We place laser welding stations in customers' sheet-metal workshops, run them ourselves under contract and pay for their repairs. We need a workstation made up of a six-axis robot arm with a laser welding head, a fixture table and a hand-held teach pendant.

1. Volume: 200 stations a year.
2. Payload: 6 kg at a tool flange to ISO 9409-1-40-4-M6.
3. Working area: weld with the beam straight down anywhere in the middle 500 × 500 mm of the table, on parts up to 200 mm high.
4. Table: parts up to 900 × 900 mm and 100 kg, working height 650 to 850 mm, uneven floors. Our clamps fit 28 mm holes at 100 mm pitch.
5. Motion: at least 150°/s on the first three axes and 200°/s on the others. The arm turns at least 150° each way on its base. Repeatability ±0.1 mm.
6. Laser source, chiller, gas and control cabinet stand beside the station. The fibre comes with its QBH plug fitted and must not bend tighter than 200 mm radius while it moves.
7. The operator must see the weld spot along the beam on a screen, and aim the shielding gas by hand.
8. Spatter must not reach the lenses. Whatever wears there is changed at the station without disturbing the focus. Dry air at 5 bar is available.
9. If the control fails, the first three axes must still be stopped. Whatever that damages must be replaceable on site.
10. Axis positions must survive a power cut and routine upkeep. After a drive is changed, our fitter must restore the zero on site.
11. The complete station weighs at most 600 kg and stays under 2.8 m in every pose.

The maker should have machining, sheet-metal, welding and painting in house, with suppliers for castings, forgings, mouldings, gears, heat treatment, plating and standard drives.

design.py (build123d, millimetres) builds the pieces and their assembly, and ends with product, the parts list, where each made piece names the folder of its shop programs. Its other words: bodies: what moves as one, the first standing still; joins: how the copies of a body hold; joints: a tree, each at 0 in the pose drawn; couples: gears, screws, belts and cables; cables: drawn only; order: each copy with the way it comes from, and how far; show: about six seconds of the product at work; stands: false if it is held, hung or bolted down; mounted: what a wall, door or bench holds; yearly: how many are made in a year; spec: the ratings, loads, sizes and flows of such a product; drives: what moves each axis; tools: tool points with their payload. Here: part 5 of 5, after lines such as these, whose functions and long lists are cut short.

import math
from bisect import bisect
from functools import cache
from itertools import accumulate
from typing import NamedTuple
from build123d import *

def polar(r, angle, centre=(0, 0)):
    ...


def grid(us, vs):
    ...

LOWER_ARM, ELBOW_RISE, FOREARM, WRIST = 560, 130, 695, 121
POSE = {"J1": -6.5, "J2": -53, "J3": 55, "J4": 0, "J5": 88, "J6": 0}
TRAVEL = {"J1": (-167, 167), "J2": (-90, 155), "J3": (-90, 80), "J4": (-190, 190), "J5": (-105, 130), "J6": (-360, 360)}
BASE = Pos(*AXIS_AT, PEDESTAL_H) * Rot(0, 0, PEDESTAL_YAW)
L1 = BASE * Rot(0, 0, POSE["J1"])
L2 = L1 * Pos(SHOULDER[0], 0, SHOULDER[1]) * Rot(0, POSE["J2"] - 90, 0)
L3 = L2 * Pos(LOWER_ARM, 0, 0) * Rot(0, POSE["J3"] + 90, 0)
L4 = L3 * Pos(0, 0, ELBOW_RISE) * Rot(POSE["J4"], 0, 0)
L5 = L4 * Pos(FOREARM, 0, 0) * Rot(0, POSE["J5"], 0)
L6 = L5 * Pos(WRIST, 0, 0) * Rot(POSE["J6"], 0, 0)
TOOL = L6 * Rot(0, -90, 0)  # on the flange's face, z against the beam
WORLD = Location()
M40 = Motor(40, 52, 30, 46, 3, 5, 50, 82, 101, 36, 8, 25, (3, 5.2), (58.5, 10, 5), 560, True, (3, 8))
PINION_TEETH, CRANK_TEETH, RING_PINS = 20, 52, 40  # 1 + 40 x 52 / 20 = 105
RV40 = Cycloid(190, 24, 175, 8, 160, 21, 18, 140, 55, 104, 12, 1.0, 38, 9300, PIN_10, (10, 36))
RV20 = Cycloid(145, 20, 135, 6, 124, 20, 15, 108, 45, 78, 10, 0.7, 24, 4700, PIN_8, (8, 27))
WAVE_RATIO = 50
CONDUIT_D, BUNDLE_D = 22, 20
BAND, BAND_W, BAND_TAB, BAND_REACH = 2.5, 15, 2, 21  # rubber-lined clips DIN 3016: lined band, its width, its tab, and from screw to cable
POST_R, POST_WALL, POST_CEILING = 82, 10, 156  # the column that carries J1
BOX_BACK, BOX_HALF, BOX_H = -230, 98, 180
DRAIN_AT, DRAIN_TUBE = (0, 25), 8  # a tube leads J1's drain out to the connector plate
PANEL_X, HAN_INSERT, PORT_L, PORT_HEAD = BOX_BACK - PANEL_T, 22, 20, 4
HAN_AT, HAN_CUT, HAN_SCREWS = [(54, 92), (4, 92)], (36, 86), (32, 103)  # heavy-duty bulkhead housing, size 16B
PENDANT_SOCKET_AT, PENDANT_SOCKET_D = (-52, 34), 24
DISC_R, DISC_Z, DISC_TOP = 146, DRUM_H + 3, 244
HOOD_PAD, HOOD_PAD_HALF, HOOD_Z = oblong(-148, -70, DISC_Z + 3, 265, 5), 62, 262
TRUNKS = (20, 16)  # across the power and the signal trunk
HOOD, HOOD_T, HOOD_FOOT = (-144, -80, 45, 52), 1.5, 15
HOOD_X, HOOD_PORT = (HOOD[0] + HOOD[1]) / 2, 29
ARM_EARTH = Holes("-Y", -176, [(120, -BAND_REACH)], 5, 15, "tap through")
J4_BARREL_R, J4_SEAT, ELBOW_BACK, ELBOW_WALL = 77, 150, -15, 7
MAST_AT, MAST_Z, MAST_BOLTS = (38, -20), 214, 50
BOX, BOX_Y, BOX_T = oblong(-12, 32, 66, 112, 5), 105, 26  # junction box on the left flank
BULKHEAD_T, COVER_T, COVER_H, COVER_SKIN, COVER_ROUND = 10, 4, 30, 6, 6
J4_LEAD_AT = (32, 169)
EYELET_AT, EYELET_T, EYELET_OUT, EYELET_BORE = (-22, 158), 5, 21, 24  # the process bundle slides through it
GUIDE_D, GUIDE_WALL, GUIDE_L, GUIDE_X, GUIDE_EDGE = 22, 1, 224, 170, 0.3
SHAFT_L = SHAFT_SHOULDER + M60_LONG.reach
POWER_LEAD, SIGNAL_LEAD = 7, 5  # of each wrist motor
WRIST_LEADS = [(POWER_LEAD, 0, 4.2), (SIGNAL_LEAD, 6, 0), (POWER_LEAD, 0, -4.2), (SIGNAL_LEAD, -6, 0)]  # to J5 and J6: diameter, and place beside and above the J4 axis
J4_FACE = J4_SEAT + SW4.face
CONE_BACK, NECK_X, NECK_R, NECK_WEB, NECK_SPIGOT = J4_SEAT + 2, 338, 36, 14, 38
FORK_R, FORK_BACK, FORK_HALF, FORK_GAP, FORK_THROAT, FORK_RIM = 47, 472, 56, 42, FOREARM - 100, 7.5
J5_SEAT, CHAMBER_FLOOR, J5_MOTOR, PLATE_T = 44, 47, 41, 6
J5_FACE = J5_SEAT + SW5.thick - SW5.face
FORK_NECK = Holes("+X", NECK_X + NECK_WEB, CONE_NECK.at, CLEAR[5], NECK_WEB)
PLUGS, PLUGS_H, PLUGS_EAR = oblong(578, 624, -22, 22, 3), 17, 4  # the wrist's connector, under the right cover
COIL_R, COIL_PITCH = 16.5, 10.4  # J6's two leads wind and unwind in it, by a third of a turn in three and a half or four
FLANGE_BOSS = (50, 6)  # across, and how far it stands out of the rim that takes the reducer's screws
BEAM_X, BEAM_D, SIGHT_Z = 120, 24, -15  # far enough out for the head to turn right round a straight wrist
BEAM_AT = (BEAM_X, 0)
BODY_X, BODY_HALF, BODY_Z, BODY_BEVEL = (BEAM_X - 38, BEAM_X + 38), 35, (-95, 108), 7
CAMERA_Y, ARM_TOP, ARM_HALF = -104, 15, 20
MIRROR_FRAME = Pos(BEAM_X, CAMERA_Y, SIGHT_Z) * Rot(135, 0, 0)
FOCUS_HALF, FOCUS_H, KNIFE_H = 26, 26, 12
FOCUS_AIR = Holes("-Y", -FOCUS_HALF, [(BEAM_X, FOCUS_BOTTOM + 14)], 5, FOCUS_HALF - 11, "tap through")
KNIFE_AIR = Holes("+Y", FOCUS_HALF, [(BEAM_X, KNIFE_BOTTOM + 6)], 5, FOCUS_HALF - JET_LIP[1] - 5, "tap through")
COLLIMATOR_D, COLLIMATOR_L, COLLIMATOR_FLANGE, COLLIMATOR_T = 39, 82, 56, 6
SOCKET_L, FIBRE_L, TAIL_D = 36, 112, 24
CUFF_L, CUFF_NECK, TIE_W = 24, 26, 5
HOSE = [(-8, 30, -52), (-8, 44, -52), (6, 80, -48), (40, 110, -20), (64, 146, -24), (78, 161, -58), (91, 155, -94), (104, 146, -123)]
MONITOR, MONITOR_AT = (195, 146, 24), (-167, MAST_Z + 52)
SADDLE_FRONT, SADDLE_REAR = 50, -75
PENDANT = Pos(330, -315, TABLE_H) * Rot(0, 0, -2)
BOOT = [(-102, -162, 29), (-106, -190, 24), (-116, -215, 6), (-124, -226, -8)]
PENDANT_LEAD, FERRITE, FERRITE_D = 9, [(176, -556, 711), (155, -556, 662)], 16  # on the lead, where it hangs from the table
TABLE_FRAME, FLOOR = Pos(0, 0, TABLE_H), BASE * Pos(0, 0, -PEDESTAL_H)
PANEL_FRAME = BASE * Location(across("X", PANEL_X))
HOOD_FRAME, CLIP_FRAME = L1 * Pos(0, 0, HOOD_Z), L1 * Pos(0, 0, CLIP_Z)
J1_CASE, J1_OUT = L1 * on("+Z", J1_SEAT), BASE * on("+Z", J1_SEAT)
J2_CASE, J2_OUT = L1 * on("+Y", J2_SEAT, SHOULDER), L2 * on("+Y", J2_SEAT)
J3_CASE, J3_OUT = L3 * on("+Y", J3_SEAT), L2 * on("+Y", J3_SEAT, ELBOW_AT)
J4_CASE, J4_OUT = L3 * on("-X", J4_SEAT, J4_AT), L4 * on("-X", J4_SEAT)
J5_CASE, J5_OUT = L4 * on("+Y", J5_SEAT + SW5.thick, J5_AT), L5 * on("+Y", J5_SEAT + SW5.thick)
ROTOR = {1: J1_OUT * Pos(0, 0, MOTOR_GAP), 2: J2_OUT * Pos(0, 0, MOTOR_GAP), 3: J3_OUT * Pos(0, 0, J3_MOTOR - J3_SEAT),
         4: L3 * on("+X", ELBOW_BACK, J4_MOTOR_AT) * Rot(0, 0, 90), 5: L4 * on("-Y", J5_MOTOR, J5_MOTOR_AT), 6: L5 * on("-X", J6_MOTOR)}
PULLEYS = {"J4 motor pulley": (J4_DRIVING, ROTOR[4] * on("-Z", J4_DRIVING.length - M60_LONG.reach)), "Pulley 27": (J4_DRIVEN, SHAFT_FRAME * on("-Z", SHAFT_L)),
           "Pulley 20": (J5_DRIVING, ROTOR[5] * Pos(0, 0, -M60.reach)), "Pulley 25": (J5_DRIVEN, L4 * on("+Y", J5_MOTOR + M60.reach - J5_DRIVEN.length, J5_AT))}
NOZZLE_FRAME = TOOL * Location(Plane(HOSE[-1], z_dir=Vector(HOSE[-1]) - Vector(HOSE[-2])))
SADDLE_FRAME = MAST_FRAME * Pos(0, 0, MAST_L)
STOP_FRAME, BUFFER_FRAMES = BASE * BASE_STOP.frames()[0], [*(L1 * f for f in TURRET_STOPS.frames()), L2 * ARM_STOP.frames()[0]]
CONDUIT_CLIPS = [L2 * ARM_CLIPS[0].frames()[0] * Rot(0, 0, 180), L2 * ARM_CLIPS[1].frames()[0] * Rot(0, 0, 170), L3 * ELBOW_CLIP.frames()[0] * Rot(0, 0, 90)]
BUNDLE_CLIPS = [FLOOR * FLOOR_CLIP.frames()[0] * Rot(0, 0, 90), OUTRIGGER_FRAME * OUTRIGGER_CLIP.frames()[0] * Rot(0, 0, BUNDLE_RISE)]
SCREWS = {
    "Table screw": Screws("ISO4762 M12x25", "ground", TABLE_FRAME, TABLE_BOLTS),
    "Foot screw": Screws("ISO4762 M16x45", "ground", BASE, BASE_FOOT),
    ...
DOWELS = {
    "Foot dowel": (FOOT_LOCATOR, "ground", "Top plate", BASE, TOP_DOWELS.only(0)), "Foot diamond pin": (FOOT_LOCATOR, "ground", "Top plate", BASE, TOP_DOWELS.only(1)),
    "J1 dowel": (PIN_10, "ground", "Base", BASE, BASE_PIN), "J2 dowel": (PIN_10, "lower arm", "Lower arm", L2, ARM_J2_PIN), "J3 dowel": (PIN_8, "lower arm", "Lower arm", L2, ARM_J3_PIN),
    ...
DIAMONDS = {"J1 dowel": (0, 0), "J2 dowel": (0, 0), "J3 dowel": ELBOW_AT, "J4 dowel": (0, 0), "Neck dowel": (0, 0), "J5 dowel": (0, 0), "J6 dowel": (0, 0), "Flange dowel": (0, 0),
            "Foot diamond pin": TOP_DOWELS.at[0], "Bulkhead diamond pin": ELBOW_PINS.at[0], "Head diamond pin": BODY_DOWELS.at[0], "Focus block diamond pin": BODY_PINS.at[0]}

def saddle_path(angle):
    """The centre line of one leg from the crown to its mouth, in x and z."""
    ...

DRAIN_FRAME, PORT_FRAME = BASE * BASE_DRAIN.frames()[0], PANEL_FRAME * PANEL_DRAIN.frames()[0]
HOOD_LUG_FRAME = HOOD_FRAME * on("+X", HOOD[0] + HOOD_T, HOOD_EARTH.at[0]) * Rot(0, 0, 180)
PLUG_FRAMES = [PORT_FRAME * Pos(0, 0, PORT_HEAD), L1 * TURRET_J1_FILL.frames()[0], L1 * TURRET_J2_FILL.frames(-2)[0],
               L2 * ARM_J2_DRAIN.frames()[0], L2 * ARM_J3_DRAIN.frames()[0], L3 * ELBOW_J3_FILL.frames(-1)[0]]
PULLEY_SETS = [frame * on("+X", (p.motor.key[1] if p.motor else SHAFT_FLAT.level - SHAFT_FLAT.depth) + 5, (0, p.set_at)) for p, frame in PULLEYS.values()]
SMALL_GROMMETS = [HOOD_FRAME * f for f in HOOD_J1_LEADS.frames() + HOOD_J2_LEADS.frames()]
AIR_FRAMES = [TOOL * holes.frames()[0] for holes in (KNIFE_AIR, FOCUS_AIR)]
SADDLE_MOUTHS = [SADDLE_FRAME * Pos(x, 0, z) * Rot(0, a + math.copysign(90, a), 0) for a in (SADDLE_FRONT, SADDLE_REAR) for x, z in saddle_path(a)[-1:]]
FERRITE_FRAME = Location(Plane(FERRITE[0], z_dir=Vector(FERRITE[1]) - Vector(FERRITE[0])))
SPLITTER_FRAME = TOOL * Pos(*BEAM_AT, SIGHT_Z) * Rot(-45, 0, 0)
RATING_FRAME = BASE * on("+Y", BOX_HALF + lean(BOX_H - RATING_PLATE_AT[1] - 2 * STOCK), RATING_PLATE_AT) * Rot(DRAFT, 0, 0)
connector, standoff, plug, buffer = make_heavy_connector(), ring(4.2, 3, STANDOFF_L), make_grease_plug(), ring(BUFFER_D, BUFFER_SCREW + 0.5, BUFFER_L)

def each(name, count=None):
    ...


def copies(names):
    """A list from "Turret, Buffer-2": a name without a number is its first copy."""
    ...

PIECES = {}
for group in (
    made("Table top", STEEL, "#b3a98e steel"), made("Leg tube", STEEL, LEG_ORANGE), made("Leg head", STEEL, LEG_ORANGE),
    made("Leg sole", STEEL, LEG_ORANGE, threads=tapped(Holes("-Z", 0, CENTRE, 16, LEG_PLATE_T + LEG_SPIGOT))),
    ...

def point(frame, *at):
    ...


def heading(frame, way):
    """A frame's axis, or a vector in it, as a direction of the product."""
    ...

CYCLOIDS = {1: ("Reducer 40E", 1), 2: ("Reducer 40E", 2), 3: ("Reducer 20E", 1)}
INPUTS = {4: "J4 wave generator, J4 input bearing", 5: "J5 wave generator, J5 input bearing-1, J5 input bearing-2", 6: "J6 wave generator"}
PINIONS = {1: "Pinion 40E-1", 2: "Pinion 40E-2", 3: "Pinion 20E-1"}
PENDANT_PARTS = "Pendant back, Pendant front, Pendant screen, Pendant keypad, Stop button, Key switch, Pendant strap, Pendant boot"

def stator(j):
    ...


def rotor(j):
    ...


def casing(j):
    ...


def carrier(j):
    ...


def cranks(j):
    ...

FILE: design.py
BODIES = {
    "ground": f"Floor plate, Base, {carrier(1)}",
    "turret": f"Turret, {casing(1)}, {casing(2)}, {stator(1)}, {stator(2)}, Case O-ring 40E-1, Case O-ring 40E-2, J1 motor O-ring, J2 motor O-ring, Junction hood, "
              "Lead grommet-1, Lead grommet-2, Lead grommet-3, Lead grommet-4, Hood grommet, Power cable clamp, Signal cable clamp, Earth lug-2, Earth lug-3, Earth nut, "
              "Conduit bracket, Bracket grommet, Outrigger, Bundle clip-2, Eye bolt, Buffer-1, Buffer-2, Grease plug-2, Grease plug-3",
    "lower arm": f"Lower arm, {carrier(2)}, {carrier(3)}, Output O-ring 40E-2, Output O-ring 20E, Shoulder ring, Elbow ring, Shoulder cap, Elbow cap, Buffer-3, Grease plug-4, Grease plug-5, "
                 "Conduit clip-1, Conduit clip-2, Earth lug-4",
    "elbow": f"Elbow housing, {casing(3)}, {casing(4)}, {stator(3)}, {stator(4)}, Case O-ring 20E, J3 motor O-ring, Grease plug-6, Junction box, Conduit clip-3, Bulkhead, Shaft bearing outer, J4 belt, "
             "Rear cover, Guide bush, J4 lead grommet, Bundle eyelet, Monitor bracket, Monitor grommet, Saddle bush-1, Saddle bush-2, Monitor, Monitor screen, Mast socket, Mast, Saddle",
    "forearm": f"Forearm cone, Wrist cable clamp, Fork, Throat cap, Wrist connector, J4 flexspline, Guide tube, {casing(5)}, {stator(5)}, J5 motor plate, J5 belt, Side cover-1, Side cover-2, "
               "Stub axle, Cable cartridge, Fork bearing inner",
    "wrist": f"Wrist body, J5 flexspline, Fork bearing outer, J6 motor plate, {casing(6)}, {stator(6)}",
    "flange": "Tool flange, J6 flexspline, Head adapter, Head body, Head lid, Splitter mount, Beam splitter, Camera arm, Mirror, Camera lens, Camera ring, "
              "Camera, Collimator, Collimating lens, Focusing lens, Lens O-ring-1, Lens O-ring-2, Fibre socket, Water elbow, Fibre plug, Sleeve cuff, Sleeve tie, Focus block, Glass drawer, Cover glass, Glass O-ring, "
              "Air knife, Spatter shield, Air fitting-1, Air fitting-2, Gas hose, Gas nozzle",
    **{f"J{j} rotor": f"{rotor(j)}, {pinion_copy}" for j, pinion_copy in PINIONS.items()},
    **{f"J{j} crank {k + 1}": crank for j in CYCLOIDS for k, crank in enumerate(cranks(j))},
    "J4 rotor": f"{rotor(4)}, J4 motor pulley, Pulley set screw-1", "J4 input": f"{INPUTS[4]}, Input shaft, Guide tube seal, Shaft bearing inner, Pulley 27, Pulley set screw-2",
    "J5 rotor": f"{rotor(5)}, Pulley 20, Pulley set screw-3", "J5 input": f"{INPUTS[5]}, Pulley 25, Pulley set screw-4",
    "J6 rotor": f"{rotor(6)}, {INPUTS[6]}",
}


def dowels(name):
    return each(name, len(DOWELS[name][-1].at))


def fasteners(body):
    return [copy for name, screws in SCREWS.items() if screws.body == body for copy in each(name)] + [copy for name, row in DOWELS.items() if row[1] == body for copy in dowels(name)]


JOINS = [
    *([f"Leg {end}-{k}", f"Leg tube-{k}", "weld"] for end in ("head", "sole") for k in range(1, 5)),
    *([rib, other, "weld"] for rib in each("Rib", 4) for other in copies("Column, Floor plate, Top plate")),
    *([copy, f"{host}-1", "glue" if name in DIAMONDS else "press"] for name, (_, _, host, *_) in DOWELS.items() for copy in dowels(name)),
    *([*copies(pair), how] for how, pairs in {
        "weld": ["Column, Floor plate", "Column, Top plate", "Saddle, Mast", "Mast, Mast socket"],
        "glue": ["Name plate, Floor plate", "Rating plate, Base", "Guide tube, J4 flexspline", "Beam splitter, Splitter mount"],
        "press": ["Guide bush, Rear cover",
                  "Stop pin, Base", "Shaft bearing inner, Input shaft", "Guide tube seal, Input shaft", "Fork bearing outer, Wrist body", "Cable cartridge, Stub axle", "Throat cap, Fork",
                  "Power cable clamp, Turret", "Signal cable clamp, Turret", "Wrist cable clamp, Forearm cone", "Saddle bush-1, Saddle", "Saddle bush-2, Saddle", "Sleeve cuff, Fibre plug",
                  *(f"{standoff}, Connector plate" for standoff in each("Standoff", 4))],
        "snap": ["Cell holder-1, Battery board", "Cell holder-2, Battery board", "Lithium cell-1, Cell holder-1", "Lithium cell-2, Cell holder-2",
                 "Hood grommet, Junction hood", "Bracket grommet, Conduit bracket", "J4 lead grommet, Rear cover", "Monitor grommet, Monitor bracket",
                 *(f"{small}, Junction hood" for small in each("Lead grommet", 4))],
        "tie": ["Sleeve tie, Sleeve cuff"],
        "rests": ["Pendant back, Table top"],
    }.items() for pair in pairs),
]

# ---------------------------------------------------------------- joints and drives
#        on, moves, frame, axis, rated and peak N m, degrees a second
AXES = {1: ("ground", "turret", L1, "+Z", 400, 1000, 169), 2: ("turret", "lower arm", L2, "+Y", 412, 1029, 169), 3: ("lower arm", "elbow", L3, "+Y", 167, 412, 169),
        4: ("elbow", "forearm", L4, "+X", 24, 70, 301), 5: ("forearm", "wrist", L5, "+Y", 17, 39, 220), 6: ("wrist", "flange", L6, "+X", 11, 33, 720)}
#        the carrier's body and frame, the reducer, and the way its cranks turn
CARRIERS = {1: ("ground", J1_OUT, RV40, 1), 2: ("lower arm", J2_OUT, RV40, -1), 3: ("lower arm", J3_OUT, RV20, 1)}
MOTOR_ON = {1: "turret", 2: "turret", 3: "elbow", 4: "elbow", 5: "forearm", 6: "wrist"}


def hinge(name, fixed, moving, j, frame):
    return {"name": name, "type": "hinge", "on": fixed, "moves": moving, "at": point(frame), "axis": heading(*AXES[j][2:4])}


# The ranges are the bare arm's. The controller's zones keep it off the table, and the head off the forearm:
# with J5 at 88, J6 has 100 each way; with J6 at 0, J5 rises to -15.
JOINTS = [
    *({**hinge(f"J{j}", fixed, moving, j, frame), "range": [end - POSE[f"J{j}"] for end in TRAVEL[f"J{j}"]]} for j, (fixed, moving, frame, *_) in AXES.items()),
    *(hinge(f"J{j} rotor", fixed, f"J{j} rotor", j, ROTOR[j]) for j, fixed in MOTOR_ON.items()),
    *(hinge(f"J{j} crank {k + 1}", fixed, f"J{j} crank {k + 1}", j, frame * Pos(*at)) for j, (fixed, frame, unit, _) in CARRIERS.items() for k, at in enumerate(unit.cranks)),
    hinge("J4 input", "elbow", "J4 input", 4, J4_CASE), hinge("J5 input", "forearm", "J5 input", 5, J5_CASE),
]
COUPLES = [
    *({"follows": f"J{j} crank {k + 1}", "drive": f"J{j}", "ratio": way * RING_PINS, "between": [crank, carrier(j) if way < 0 else copies(casing(j))[0]], "unit": True}
      for j, (*_, way) in CARRIERS.items() for k, crank in enumerate(cranks(j))),
    # The rotor's turns count from the case, the cranks' from the carrier.
    *({"follows": f"J{j} rotor", "drive": f"J{j} crank 1", "ratio": -CRANK_TEETH / PINION_TEETH - 1 / RING_PINS, "between": [PINIONS[j], cranks(j)[0]]} for j in CARRIERS),
    *({"follows": body, "drive": f"J{j}", "ratio": -WAVE_RATIO, "between": copies(f"J{j} wave generator, J{j} flexspline"), "unit": True}
      for j, body in ((4, "J4 input"), (5, "J5 input"), (6, "J6 rotor"))),
    {"follows": "J4 rotor", "drive": "J4 input", "between": copies("J4 motor pulley, Pulley 27"), "belt": "J4 belt-1"},
    {"follows": "J5 rotor", "drive": "J5 input", "between": copies("Pulley 20, Pulley 25"), "belt": "J5 belt-1"},
]


# ---------------------------------------------------------------- cables
def cable(d, finish, *runs):
    """A cable through runs of (body, frame, points); at each point it heads along the arc through its neighbours."""
    stops = [(body, Vector(point(frame, *p))) for body, frame, points in runs for p in points]
    legs = [(b - a) / (b - a).length ** 2 for (_, a), (_, b) in zip(stops, stops[1:])]
    ways = [(a + b).normalized() for a, b in zip(legs[:1] + legs, legs + legs[-1:])]
    return {"d": d, "finish": finish, "through": [[body, tuple(p), tuple(round(c, 4) for c in way)] for (body, p), way in zip(stops, ways)]}


def trunk(d, side, y):
    """From a connector, round the base's column in a rolling loop, and up into the hood."""
    lower = [(HAN_X, y, 92), (-195, y, 92), (-140, (y + side * 50) / 2, 72), *((*polar(112, side * a), z) for a, z in ((135, 44), (95, 34), (58, 34), (34, 53)))]
    upper = [(*polar(112, side * a - POSE["J1"]), z) for a, z in ((25, 99), (34, 145), (58, 164))] + [(*polar(112, side * a), z) for a, z in ((100, 164), (130, 165), (154, 183))]
    return cable(d, RUBBER, ("ground", BASE, lower), ("turret", L1, upper + [(-114, side * 15, z) for z in (DISC_Z + 9, HOOD_Z - 20, FAN_Z)]))


def wrist_lead(d, y, z, socket, plug_at):
    """From the junction box, through the guide tube and the clamp, to the wrist connector."""
    (out, high), middle = socket, (y, ELBOW_RISE + z)
    round_the_back = [(BOX_REAR, out, high), (BOX_REAR - 30, out, high), (out - 214, out - 22, high + 14), (out - 232, 44, (high + ELBOW_RISE) / 2 + z + 12), (-92, y + 6, middle[1])]
    to_the_side = [(400, y - 2, (z + plug_at) / 2), (460, -14, plug_at), (487, -35, plug_at), (498, -50, plug_at), (516, PLUGS_Y, plug_at), (545, PLUGS_Y, plug_at), (PLUGS[0][0], PLUGS_Y, plug_at)]
    return cable(d, RUBBER, ("elbow", L3, [*round_the_back, (COVER_BACK - 6, *middle), (COVER_BACK + 6, *middle)]),
                 ("forearm", L4, [(x, y, z) for x in (60, J4_FACE + 10, NECK_X - NECK_WEB, NECK_X + 20)] + to_the_side))


def j6_lead(first, quarters, plug_at):
    """From its outlet on the motor, in a coil round the J5 axis, to the wrist connector."""
    coil = [(x, -M40.frame / 2 - 2.5 - k * COIL_PITCH / 4, z) for k in (0.2, 0.3, *range(1, quarters + 1)) for x, z in [polar(COIL_R, first + 90 * k)]]
    return cable(SIGNAL_LEAD, GREY, ("wrist", L5, coil[:9]), ("forearm", L5, coil[9:]),
                 ("forearm", L4, [(FOREARM - 12, coil[-1][1] - 0.5, COIL_R), (PLUGS[1][0] + 10, PLUGS_Y, plug_at), (PLUGS[1][0], PLUGS_Y, plug_at)]))


def from_cuff(angle):
    """Where a line leaves the bundle's cuff, and runs down beside the fibre plug."""
    return [(*polar(r, angle, BEAM_AT), PLUG_TOP - CUFF_L - down) for r, down in ((16.5, 0), (19.5, 24))]


def through(clip, d, way=1):
    """The two points where a cable passes a clip."""
    return clip, [(way * x, BAND_REACH, d / 2 + BAND) for x in (-BAND_W / 2, BAND_W / 2)]


RUBBER, GREY, WHITE, BLUE, EARTH = "black rubber", "#9a9a96 plastic", "#d8d8d2 plastic", "#2a2a8c plastic", "#9db02c plastic"
FAN_Z, HOOD_TOP, PLUG_TOP = HOOD_Z + 5, HOOD_Z + HOOD[3], BODY_Z[1] + COLLIMATOR_L + SOCKET_L + FIBRE_L
PORT_Z, BOX_MID, COVER_BACK = HOOD_Z + HOOD_PORT, BOX_Y + BOX_T / 2, ELBOW_BACK - BULKHEAD_T - COVER_H
HAN_X, HOOD_LUG = PANEL_X + HAN_INSERT, HOOD[0] + HOOD_T + 2.4
BOX_REAR, BOX_SOCKETS, PLUGS_Y = BOX[0][0], grid((BOX_MID - 6, BOX_MID + 6), (72, 83, 94, 105)), 3.5 - CHAMBER_FLOOR - PLUGS_H
OVER_SADDLE = [(x, 0, z) for x, z in saddle_path(SADDLE_REAR)[::-1] + saddle_path(SADDLE_FRONT)]

# Rails, from the controller's cabinet, which holds their breakers and fuses, by the two connectors on the base:
#   220 V three-phase from six servo amplifiers, by the power connector and the power trunk:
#     J1 and J2 7.5 A (22 A peak, 2.5 mm2, 40 A contacts), J3 4 A (12 A peak, 1.5 mm2, 16 A contacts), J4 2.6 A (8 A peak), J5 1.6 A and J6 1 A (5 A peak, all 0.75 mm2, 10 A contacts or more)
#   24 V 4 A from the brake relays, by the signal connector and the signal trunk; each brake's pair then joins its motor's power lead; 24 V 0.5 A to the pendant
#   12 V 0.5 A and the camera's signal to the monitor, by the signal trunk, the conduit and the junction box
#   5 V 0.9 A to the six encoders, a screened lead from each to its amplifier, in the signal trunk; 3.6 V 0.4 mA from the battery board keeps their counts
# and from the laser source, which stands beside the cabinet:
#   12 V 0.2 A to the camera, in the process bundle, with its signal, the fibre, water, air and gas
# The peaks last under three seconds. Connector plate, turret, hood and lower arm have an earth stud each, and each motor an earth core in its lead, which earths the casting under it.
# The trunks are sleeved cores. Under the hood they part, unbroken, into the leads of J1 and J2 and the conduit; J3's leads pass through the junction box, those of J4 to J6 are plugged in it.
# Each lead is threaded from its motor's end with bare crimp contacts, which are then clicked into their keyed housing.
# The pendant's stop button and enabling switch open two channels to the safety relay, which drops the contactors, the brakes' 24 V and the laser's gate.
CABLES = [
    trunk(TRUNKS[0], 1, HAN_AT[0][0]), trunk(TRUNKS[1], -1, HAN_AT[1][0]),
    cable(3, EARTH, ("turret", L1, [(-109, 35, HOOD_Z + 2.4), (-116, 35, HOOD_Z + 5), (-123, 30, HOOD_Z + 15), (-121, 20, HOOD_Z + 14), (-119, 19, FAN_Z)])),
    cable(3, EARTH, ("turret", HOOD_FRAME, [(HOOD_LUG, 12, 9), (HOOD_LUG, 2, 11), (-135, -5, 24), (-126, 6, 24), (-121, 12, FAN_Z - HOOD_Z)])),
    cable(3, EARTH, ("lower arm", L2, [(138, ARM_EARTH.level - 2.4, -BAND_REACH), (146, -179, -20), (158, -179, -14), (166, -176, -8)])),
    *(cable(d, RUBBER, ("turret", L1, [(-114, y, HOOD_Z), (-114, y - 2, FAN_Z + 5), (HOOD_X + x, (y - 45) / 2 + 3, PORT_Z - 3), (HOOD_X + x, -HOOD[2], PORT_Z)])) for d, y, x in ((11, 15, 4), (8, -11, -5))),
    cable(DRAIN_TUBE, WHITE, ("ground", BASE, [(0, 0, POST_CEILING - 9), (0, 0, 110), (-12, 0, 56), (-60, *DRAIN_AT), (-100, *DRAIN_AT), (PANEL_X + 9, *DRAIN_AT)])),
    cable(9, RUBBER, ("turret", L1, [(-112, 13, FAN_Z), (HOOD_X, 11, HOOD_TOP - 8), (HOOD_X, 11, 335), (-132, 8, 372), (-122, 2, 400), (-92, 0, 405), (-81, 0, 405)])),
    cable(6, RUBBER, ("turret", L1, [(-111, -14, FAN_Z), (HOOD_X, -11, HOOD_TOP - 8), (HOOD_X, -11, 335), (-104, -26, 405), (-112, -8, 480), (-86, 0, 507.5), (-72, 0, 507.5)])),
    cable(9, RUBBER, ("turret", L1, [(-110, 15, HOOD_Z), (-109, 16, FAN_Z + 2), (HOOD_X + 11, 42, PORT_Z), (HOOD_X + 11, 52, PORT_Z), (-49, 107, 278), (17, 130, 263), (82, 132, 250), (138, 112, 244),
                                     (170, 93, 277), (170, 93, 283)])),
    cable(6, RUBBER, ("turret", L1, [(-118, -14, HOOD_Z), (-118, -13, FAN_Z + 2), (HOOD_X - 12, 12, PORT_Z), (HOOD_X - 11, 40, PORT_Z), (HOOD_X - 11, 52, PORT_Z), (-84, 100, 288), (-20, 126, 280),
                                     (50, 142, 268), (125, 164, 262), (170, 180, 298), (170, 180, 304)])),
    # The conduit is held at each end of its two loops: by the bracket's grommet and a clip for J2, by two clips for J3.
    cable(CONDUIT_D, RUBBER, ("turret", L1, [(HOOD_X, -40, PORT_Z), (HOOD_X, -55, PORT_Z), (-85, -115, 290), (-20, -150, 277), (85, -153, 271), (101, -153, 271), (166, -184, 254), (188, -250, 279),
                                             (170, -262, 362)]),
          ("lower arm", L2, [(52, -208, 0)]), ("lower arm", *through(CONDUIT_CLIPS[0], CONDUIT_D, -1)), ("lower arm", L2, [(182, -173, 0), (235, -147, 2), (292, -135, 3), (348, -139, 5), (401, -155, 6)]),
          ("lower arm", *through(CONDUIT_CLIPS[1], CONDUIT_D, -1)), ("lower arm", L2, [(534, -196, -28)]),
          ("elbow", L3, [(54, -230, 62), (92, -222, 112), (118, -168, 152), (120, -100, 192)]),
          ("elbow", *through(CONDUIT_CLIPS[2], CONDUIT_D)), ("elbow", L3, [(88, 66, 212), (42, 104, 184), (12, BOX_MID, 135), (8, BOX_MID, 120)])),
    cable(8, RUBBER, ("elbow", L3, [(BOX_REAR, *BOX_SOCKETS[0]), (-45, *BOX_SOCKETS[0]), (-88, 114, 36), (-60, 116, 1), (-50, 116, 0)])),
    cable(5, RUBBER, ("elbow", L3, [(BOX_REAR, *BOX_SOCKETS[4]), (-30, 124, 68), (-54, 128, 38), (-68, 154, 8), (-52, 181, 0), (-46, 182, 0)])),
    *(cable(d, GREY, ("elbow", L3, [(BOX_REAR, *socket), (-30, socket[0], 106), (-70, socket[0] - 12, 132), (-92, 66, 160), (-78, y + 6, J4_LEAD_AT[1]), (COVER_BACK, y, J4_LEAD_AT[1]),
                                    (ELBOW_BACK - 5, y, J4_LEAD_AT[1]), *tail]))
      for d, socket, y, tail in ((POWER_LEAD, BOX_SOCKETS[3], J4_LEAD_AT[0] + 2.5, [(0, 38, 168), (15, 48, 165)]), (SIGNAL_LEAD, BOX_SOCKETS[7], J4_LEAD_AT[0] - 3.5, [(45, 36, 168), (80, 47, 165), (92, 52, 162)]))),
    *(wrist_lead(*lead, BOX_SOCKETS[k], plug_at) for lead, k, plug_at in zip(WRIST_LEADS, (2, 6, 1, 5), (10, 3.5, -10, -3.5))),
    cable(6, GREY, ("forearm", L4, [(504, -1, 3), (503, -16, 8), (505, -42, 19), (530, -55, 27), (562, PLUGS_Y, 20), (PLUGS[0][0], PLUGS_Y, 18)])),
    cable(SIGNAL_LEAD, GREY, ("forearm", L4, [(510, -46, -5), (512, -47, -16), (536, -52, -29), (562, PLUGS_Y + 1, -20), (PLUGS[0][0], PLUGS_Y, -18)])),
    j6_lead(0, 14, 6), j6_lead(180, 16, 16),
    *(cable(1.6, finish, ("ground", BASE, [(PANEL_X + 15, -52 + y, 149), (-202 - y, -48 + y, 149), (-186 - y, -20, 138), (-200 - y, 4 - y, 126), (HAN_X, 4 - y, 126)]))
      for finish, y in (("#c0281e plastic", -1.25), (RUBBER, 1.25))),
    cable(4, EARTH, ("ground", BASE, [(BOX_BACK + 2.4, 47, 26), (BOX_BACK + 6, 60, 27), (-208, 68, 38), (-198, 60, 54), (HAN_X, 54, 58)])),
    cable(5, GREY, ("ground", BASE, [(PANEL_X + 12, *PENDANT_SOCKET_AT), (-205, *PENDANT_SOCKET_AT), (-182, -25, 46), (-196, 4, 58), (HAN_X, 4, 58)])),
    cable(PENDANT_LEAD, "#e0502c plastic", ("ground", PENDANT, BOOT[-1:]),
          ("ground", FERRITE_FRAME, [(0, 0, math.dist(*FERRITE) * t) for t in (0, 0.1, 0.9, 1)]),
          ("ground", WORLD, [(132, -555, 590), (109, -547, 450), (135, -580, 220), (217, -585, 50), (325, -562, 5), (438, -462, 5), (530, -262, 5), (611, 51, 5),
                             (608, 418, 30), (555, 801, 100), (510, 1040, 180), (412, 1182, 248), (284, 1290, 271)]),
          ("ground", BASE, [(-300, 70, -160), (-378, -40, -80), (-362, -62, 12), (-295, *PENDANT_SOCKET_AT), (PANEL_X - 38, *PENDANT_SOCKET_AT)])),
    # The process bundle runs unbroken from the laser source, which is left out like the cabinet, to the head. Two clips part it into loops that are wide enough for its fibre
    #   floor plate to outrigger, 1750, of which J1 needs 1550;
    #   outrigger to eyelet, 1900, of which J2 and J3 need 1250. The other 650 slide up through eyelet and saddle when the wrist turns:
    #   from saddle to cuff 890 hang as drawn, and the worst of J4 and J5 needs 1490. The loop's weight draws them back.
    cable(BUNDLE_D, "#23231a plastic", ("ground", FLOOR, [(-440, 70, 10), (-356, 32, 25), (-286, -46, 36)]), ("ground", *through(BUNDLE_CLIPS[0], BUNDLE_D, -1)),
          ("ground", FLOOR, [(-297, -329, 34), (-386, -461, 18), (-525, -531, 32), (-680, -503, 111), (-744, -382, 238), (-669, -261, 358)]),
          ("turret", L1, [(-485, -262, -7), (-326, -251, 67), (-172, -237, 164)]), ("turret", *through(BUNDLE_CLIPS[1], BUNDLE_D)),
          ("turret", L1, [(-69, -233, 452), (-160, -240, 567), (-288, -276, 606), (-382, -332, 590), (-448, -387, 562), (-521, -428, 540), (-633, -446, 531),
                          (-761, -397, 546), (-836, -278, 582), (-820, -145, 624), (-735, -52, 656), (-621, -15, 685), (-506, -22, 723)]),
          ("elbow", L3, [(-133, -34, 46), (COVER_BACK - EYELET_OUT, *EYELET_AT), (-73, -10, 292), (-132, -44, 519), (-188, -83, 760)]),
          ("elbow", SADDLE_FRAME, OVER_SADDLE), ("elbow", L3, [(330, 54, 840), (565, 110, 680)]),
          ("flange", TOOL, [(20, 91, 560), (83, 44, 490), (112, 11, 420), (BEAM_X, 0, PLUG_TOP + TIE_W + 7), (BEAM_X, 0, PLUG_TOP)])),

    *(cable(4, finish, ("flange", TOOL, [*from_cuff(angle), (x, -24, high + 6), (x, -46, high), (x + 4, -80, high + 4), (BEAM_X, y, high - 24), (BEAM_X, y, 190), (BEAM_X, y, end)]))
      for finish, angle, x, y, high, end in ((GREY, 215, 106, CAMERA_Y, 248, 175), (WHITE, 235, 112, CAMERA_Y + 13, 236, 165))),
    cable(6, WHITE, ("flange", TOOL, [*from_cuff(190), (90, -20, 200), (78, -44, 100), (70, -84, 22), (84, -146, -16), (106, -148, -68), (BEAM_X, -95, -102), (BEAM_X, -52, FOCUS_AIR.at[0][1]), (BEAM_X, -FOCUS_HALF - 6, FOCUS_AIR.at[0][1])])),
    cable(6, WHITE, ("flange", TOOL, [*from_cuff(45), (141, 38, 220), (140, 52, 150), (126, 52, 60), (BEAM_X, 68, -50), (BEAM_X, 72, -106), (BEAM_X, 42, KNIFE_AIR.at[0][1]), (BEAM_X, FOCUS_HALF + 6, KNIFE_AIR.at[0][1])])),
    cable(6, WHITE, ("flange", TOOL, [*from_cuff(135), (98, 40, 220), (86, 56, 80), (52, 52, -60), (26, 22, -104), (0, -10, -96), (-8, -16, -68), (-8, 4, -52), (-8, 14, -52), HOSE[0]])),
    *(cable(6, BLUE, ("flange", TOOL, [*from_cuff(90 - 3 * x), (BEAM_X + x, 28, 230), (BEAM_X + x, 30, PLUG_TOP - FIBRE_L - 20)])) for x in (-5, 5)),
    cable(6, GREY, ("elbow", L3, [(-8, BOX_MID + 9, 112), (-16, 136, 150), (0, 112, 200), (10, 75, 255), (28, 25, 292), (62, 0, MAST_Z + 86), (84, 0, MAST_Z + 86), (143, 0, 284), (196, -8, 230),
                                  (204, -69, 152), (140, -112, 118), (92, -150, 126), (78, -192, 142), (84, -230, 160), *((88, -245, MONITOR_AT[1] - MONITOR[1] / 2 - z) for z in (5, 0))])),
    cable(4, GREY, ("elbow", L3, [(84, -3, MAST_Z + 86), (102, -8, 295), (106, -28, 278), (92, -54, 263), (88, -69.5, 262)])),
]


# ---------------------------------------------------------------- order of assembly
def put(names, frame=None, way="+Z", travel=60):
    return {"put": copies(names) if isinstance(names, str) else names, **({"from": heading(frame, way), "travel": travel} if frame is not None else {})}


def fasten(*names, deep=0):
    """Straight in; deep is how far their seats lie inside what is there."""
    return [put(each(name), SCREWS[name].places()[0], "+Z", int(SCREWS[name].size.split("x")[1]) + 6 + deep) for name in names]


def beside_the_mast(name):
    """The mast's screws come in from its two sides, over the bracket."""
    return [{"put": [copy], "path": [tuple(Vector(heading(L3, way)) * 130) for way in ("+Z", (0, y, 0))]} for copy, (_, y) in zip(each(name), SCREWS[name].holes.at)]


def pin_in(*names):
    return [put(dowels(name), DOWELS[name][-2] * DOWELS[name][-1].frames()[0], "+Z", DOWELS[name][0].length + 2) for name in names]


def group(name, *steps):
    return {"group": name, "steps": list(steps)}


def stretched(name):
    return {"put": copies(name), "in_place": "opened"}


def plug(k):
    return put(f"Grease plug-{k}", PLUG_FRAMES[k - 1], "+Z", 14)


def buffers(names, frame, screws):
    return [put(names, frame, "+Z", 20), *fasten(screws)]


def drive(j, screws):
    """A main axis's motor with its O-ring and pinion."""
    return [group(f"J{j} drive", put(f"{stator(j)}, {rotor(j)}"), put(f"J{j} motor O-ring", ROTOR[j], "-Z", 60), put(PINIONS[j], ROTOR[j], "-Z", 50), *fasten(screws)),
            put(f"@J{j} drive", ROTOR[j], "+Z", 150), *fasten(f"J{j} motor screw")]


def reducer(j, seal, frame):
    return [group(f"J{j} reducer", put(", ".join([casing(j), carrier(j), *cranks(j)])), stretched(seal)), put(f"@J{j} reducer", frame, "-Z", 70), *fasten(f"J{j} case screw")]


def strain_wave(j):
    return f"{casing(j)}, J{j} flexspline, {INPUTS[j]}"


def belt_drive(j, inner, outer):
    """The pulley whose flange lies inside, the belt, and then the other pulley into its loop."""
    def wheel(name):
        k = list(PULLEYS).index(name)
        return [put(name, ROTOR[j], "-Z", 30), put(f"Pulley set screw-{k + 1}", PULLEY_SETS[k], "+Z", 18)]
    return [*wheel(inner), put(f"J{j} belt", ROTOR[j], "-Z", 30), *wheel(outer)]


def clip(name, screws):
    return [put(name, SCREWS[screws].places()[0], "+Z", 20), *fasten(screws)]


ORDER = [
    put("Floor plate"), put("Column", WORLD), put(each("Rib", 4), WORLD, "+Z", 400), put("Top plate", WORLD), put("Name plate", WORLD, "+Z", 10), *pin_in("Foot dowel", "Foot diamond pin"),
    group("turret", put("Turret"), *reducer(1, "Case O-ring 40E-1", J1_CASE), plug(2), plug(3), put("Eye bolt", WORLD, "+Z", 20)),
    group("J1", put("Base"), put("Rating plate", RATING_FRAME, "+Z", 10), group("stop", put("Stop pin"), put("Stop sleeve", WORLD, "-Z", 70)), put("@stop", WORLD),
          *pin_in("J1 dowel"), put("Output O-ring 40E-1", WORLD), put("@turret", WORLD, "+Z", 80), *fasten("J1 output screw"), put("Drain fitting", DRAIN_FRAME, "+Z", 14)),
    put("@J1", WORLD), *fasten("Foot screw"),
    group("connector plate", put("Connector plate"), put(each("Standoff", 4), PANEL_FRAME, "+Z", 10), put("Earth lug", PANEL_FRAME, "+Z", 10), *fasten("Earth screw"),
          put("Power connector, Signal connector, Pendant socket, Drain port", PANEL_FRAME, "-Z", 30), plug(1), *fasten("Connector screw"),
          group("battery board", put("Battery board"), put(each("Cell holder", 2), PANEL_FRAME, "+Z", 10)),
          put("@battery board", PANEL_FRAME, "+Z", 20), *fasten("Board screw"), put(each("Lithium cell", 2), PANEL_FRAME, "+Z", 20)),
    put("@connector plate", PANEL_FRAME, "-Z"), *fasten("Connector plate screw"),
    group("hood", put("Junction hood"), *fasten("Hood earth screw"), put("Earth lug-3", HOOD_LUG_FRAME, "+Z", 10), put("Earth nut", HOOD_LUG_FRAME, "+Z", 10),
          *(put(small, f, "+Z", 10) for small, f in zip(each("Lead grommet", 4), SMALL_GROMMETS)), put("Hood grommet", L1, "-Y", 10)),
    put("Power cable clamp, Signal cable clamp, Earth lug-2", L1, "+Z", 25), *fasten("Turret earth screw"), put("@hood", L1), *fasten("Hood screw"),
    group("conduit bracket", put("Conduit bracket"), put("Bracket grommet", L1, "+X", 10)), put("@conduit bracket", L1, "+Z", 20), *fasten("Bracket screw"),
    put("Outrigger", L1, "+Z", 20), *fasten("Outrigger screw"), *clip("Bundle clip-2", "Outrigger clip screw"), *clip("Bundle clip-1", "Floor clip screw"),
    *drive(1, "J1 pinion screw"),
    *reducer(2, "Case O-ring 40E-2", J2_CASE), *buffers("Buffer-1, Buffer-2", BUFFER_FRAMES[0], "J2 buffer screw"), *drive(2, "J2 pinion screw"),
    group("lower arm", put("Lower arm"), *pin_in("J2 dowel", "J3 dowel"), put("Output O-ring 40E-2, Output O-ring 20E", L2, "+Y"), *buffers("Buffer-3", BUFFER_FRAMES[2], "J3 buffer screw")),
    put("@lower arm", L2, "-Y", 70), put("Shoulder ring", L2, "-Y", 40), *fasten("J2 output screw"), plug(4), put("Shoulder cap", L2, "-Y", 20), *fasten("Shoulder cap screw"),
    group("elbow", put("Elbow housing"), *pin_in("Bulkhead dowel", "Bulkhead diamond pin"), *reducer(3, "Case O-ring 20E", J3_CASE), plug(6)),
    put("@elbow", L2, "+Y"), put("Elbow ring", L2, "-Y", 70), *fasten("J3 output screw"), plug(5), put("Elbow cap", L2, "-Y", 20), *fasten("Elbow cap screw"),
    *drive(3, "J3 pinion set screw"), put("Junction box", L3, "+Y", 20), *fasten("Junction box screw"),
    *clip("Earth lug-4", "Arm earth screw"), *clip("Conduit clip-1", "Lower clip screw"), *clip("Conduit clip-2", "Upper clip screw"), *clip("Conduit clip-3", "Elbow clip screw"),
    # The bare shaft stands on its flange while its bearing is pressed on.
    group("input shaft", put("Input shaft"), put("Shaft bearing outer, Shaft bearing inner", L3, "-X", 40), put("Guide tube seal", L3, "+X", 10)),
    group("J4 reducer", put(strain_wave(4)), put("@input shaft", L3, "-X", 20), *fasten("Input shaft screw", deep=SHAFT_L), put("Guide tube", L3, "+X", GUIDE_L + 10)),
    put("@J4 reducer", L3, "+X", 230), *fasten("J4 case screw"),
    group("bulkhead", put("Bulkhead"), put(f"{stator(4)}, {rotor(4)}", L3, "+X", 35), *fasten("J4 motor screw")),
    put("@bulkhead", L3, "-X", 135), *fasten("Bulkhead screw"), *belt_drive(4, "J4 motor pulley", "Pulley 27"),
    group("rear cover", put("Rear cover"), put("Guide bush", L3, "+X", 35), put("J4 lead grommet", L3, "-X", 10), put("Bundle eyelet", L3, "-X", 10), *fasten("Eyelet screw")),
    put("@rear cover", L3, "-X", 35), *fasten("Rear cover screw"),
    group("cone", put("Forearm cone"), *pin_in("J4 dowel", "Neck dowel")), put("@cone", L4, "+X", 50), *fasten("J4 output screw"), put("Wrist cable clamp", L4, "+X", 20),
    put("Fork", L4, "+X", 20), *fasten("Neck screw", deep=FOREARM + FORK_R - FORK_NECK.level), put("Throat cap", L4, "+X", 160),
    group("wrist", put("Wrist body"), put("Fork bearing outer, Fork bearing inner", L4, "-Y", 15)),
    put("@wrist", L4, "+X", 110), put("J5 dowel", L4, "+Y", 40), put(strain_wave(5), L4, "+Y", 40), *fasten("J5 case screw"), *fasten("J5 output screw", deep=FORK_HALF + J5_FACE),
    group("J6 drive", put("J6 motor plate"), put(f"{stator(6)}, {rotor(6)}", L5, "-X", 30), *fasten("J6 motor screw")),
    put("@J6 drive", L5, "+X", 110), put(strain_wave(6), L5, "+X", 30), *fasten("J6 case screw", "J6 hub screw"),
    group("tool flange", put("Tool flange"), *pin_in("J6 dowel")), put("@tool flange", L5, "+X", 20), *fasten("Flange screw", deep=FLANGE_BOSS[1]),
    group("stub axle", put("Stub axle"), put("Cable cartridge", L4, "-Y", 30)), put("@stub axle", L4, "-Y", 40), *fasten("Stub axle screw"),
    group("J5 drive", put("J5 motor plate"), put(f"{stator(5)}, {rotor(5)}", L4, "-Y", 30), *fasten("J5 motor screw")),
    put("@J5 drive", L4, "+Y", 120), *fasten("Motor plate screw"), *belt_drive(5, "Pulley 25", "Pulley 20"), *clip("Wrist connector", "Wrist connector screw"),
    put("Side cover-1", L4, "+Y", 30), *fasten("Left cover screw"), put("Side cover-2", L4, "-Y", 30), *fasten("Right cover screw"),
    group("adapter", put("Head adapter"), *pin_in("Flange dowel")), put("@adapter", TOOL, "-Z", 20), *fasten("Adapter screw"),
    group("splitter", put("Splitter mount"), put("Beam splitter", SPLITTER_FRAME, "-Z", 10), put("Head lid", TOOL, "+Y", 10), *fasten("Mount screw")),
    group("collimator", put("Collimator"), put("Collimating lens", TOOL, "-Z", 10), put("Lens O-ring-1", TOOL, "-Z", 10)),
    group("focus block", put("Focus block"), put("Focusing lens", TOOL, "+Z", 10), put("Lens O-ring-2", TOOL, "+Z", 10), put("Air fitting-2", AIR_FRAMES[1], "+Z", 10)),
    group("air knife", put("Air knife"), put("Air fitting-1", AIR_FRAMES[0], "+Z", 10)),
    group("drawer", put("Glass drawer"), put("Cover glass", TOOL, "+Z", 10), put("Glass O-ring", TOOL, "+Z", 10)),
    group("head", put("Head body"), *pin_in("Head dowel", "Head diamond pin"), put("Camera arm", TOOL, "-Y", 20), *fasten("Camera arm screw"), put("Mirror", TOOL * MIRROR_FRAME, "+Z", 10), *fasten("Mirror screw"),
          put("@splitter", TOOL, "+Y", 70), *fasten("Lid screw"), put("@collimator", TOOL, "+Z", 20), *fasten("Collimator screw"),
          *pin_in("Focus block dowel", "Focus block diamond pin"), put("@focus block", TOOL, "-Z", 20),
          put("@air knife", TOOL, "-Z", 20), *fasten("Focus block screw"), put("Spatter shield", TOOL, "-Z", 20), *fasten("Shield screw"), put("@drawer", TOOL, "+X"), *fasten("Drawer screw"),
          put("Camera lens, Camera ring, Camera", TOOL, "+Z", 20), put("Fibre socket, Water elbow, Fibre plug", TOOL, "+Z", 70), put("Sleeve cuff", TOOL, "+Z", 30),
          {**put("Sleeve tie"), "in_place": "tied"}),
    put("@head", TOOL, "+X", 20), *fasten("Head screw"), put("Gas hose", TOOL, "+Y", 20), put("Gas nozzle", NOZZLE_FRAME, "+Z", 15),
    group("mast", put("Mast"), put("Mast socket", L3, "-Z", 70), put("Saddle", L3, "+Z", 20), *(put(name, f, "+Z", 12) for name, f in zip(each("Saddle bush", 2), SADDLE_MOUTHS))),
    put("Monitor bracket", L3, "+Z", 20), put("Monitor grommet", L3, "+X", 10), put("@mast", L3, "+Z", 120), *beside_the_mast("Mast socket screw"),
    put("Monitor, Monitor screen", L3, "+X", 20), *fasten("Monitor screw"),
    *(group(f"leg {k}", put(f"Leg tube-{k}"), put(f"Leg head-{k}", WORLD, "+Z", 15), put(f"Leg sole-{k}", WORLD, "-Z", 15),
            group(f"foot {k}", put(f"Levelling foot-{k}"), put(f"Lock nut-{k}", WORLD, "+Z", 70)), put(f"@foot {k}", WORLD, "-Z", 55)) for k in range(1, 5)),
    group("table", put("Table top"), put("@leg 1, @leg 2, @leg 3, @leg 4", WORLD, "-Z", 20), *fasten("Table screw")),
    put("@table", WORLD, "-Y", 300), put(PENDANT_PARTS, WORLD), put("Cable ferrite", FERRITE_FRAME),
]

SEAM = [(-8, 2.2, 33.5, -5.8, 45.1, -14.2), (-8.2, 10.8, 24.8, 2.9, 43.3, -12.2), (-8.4, 19.5, 15, 11.7, 43.3, -10.5), (-8.4, 28.3, 3.8, 19.7, 45.1, -8)]
WELD_RUN = [((-10, -7.5, 31.5, 0, 66, -12), 1), ((-7.6, -6.7, 41.8, -13.7, 48.2, -17.6), 0.6), *((angles, 0.6) for angles in SEAM), ((-35, 70, -75, -40, 60, 20), 1.1), (tuple(POSE.values()), 1.5)]

product = {
    "name": "Six-axis laser welding station",
    "yearly": 200,
    "pieces": PIECES,
    "bodies": {body: copies(names) + fasteners(body) for body, names in BODIES.items()},
    "joins": JOINS,
    "joints": JOINTS,
    "couples": COUPLES,
    "drives": [{"joint": f"J{j}", "by": [copies(stator(j))[0], rotor(j)], "rated": rated, "peak": peak, "speed": speed, "brake": True} for j, (*_, rated, peak, speed) in AXES.items()],
    "tools": [{"on": "Tool flange-1", "at": point(TOOL), "payload_kg": 6}],
    "cables": CABLES,
    "order": ORDER,
    "show": [{"move": {joint: angle - POSE[joint] for joint, angle in zip(POSE, angles)}, "seconds": seconds, "steady": angles in SEAM} for angles, seconds in WELD_RUN],
    # Only the pedestal is bolted down; the table stands free on its four feet
    "stands": False,
    "mounted": ["Floor plate-1"],
    "spec": {"grams": 500000},
}
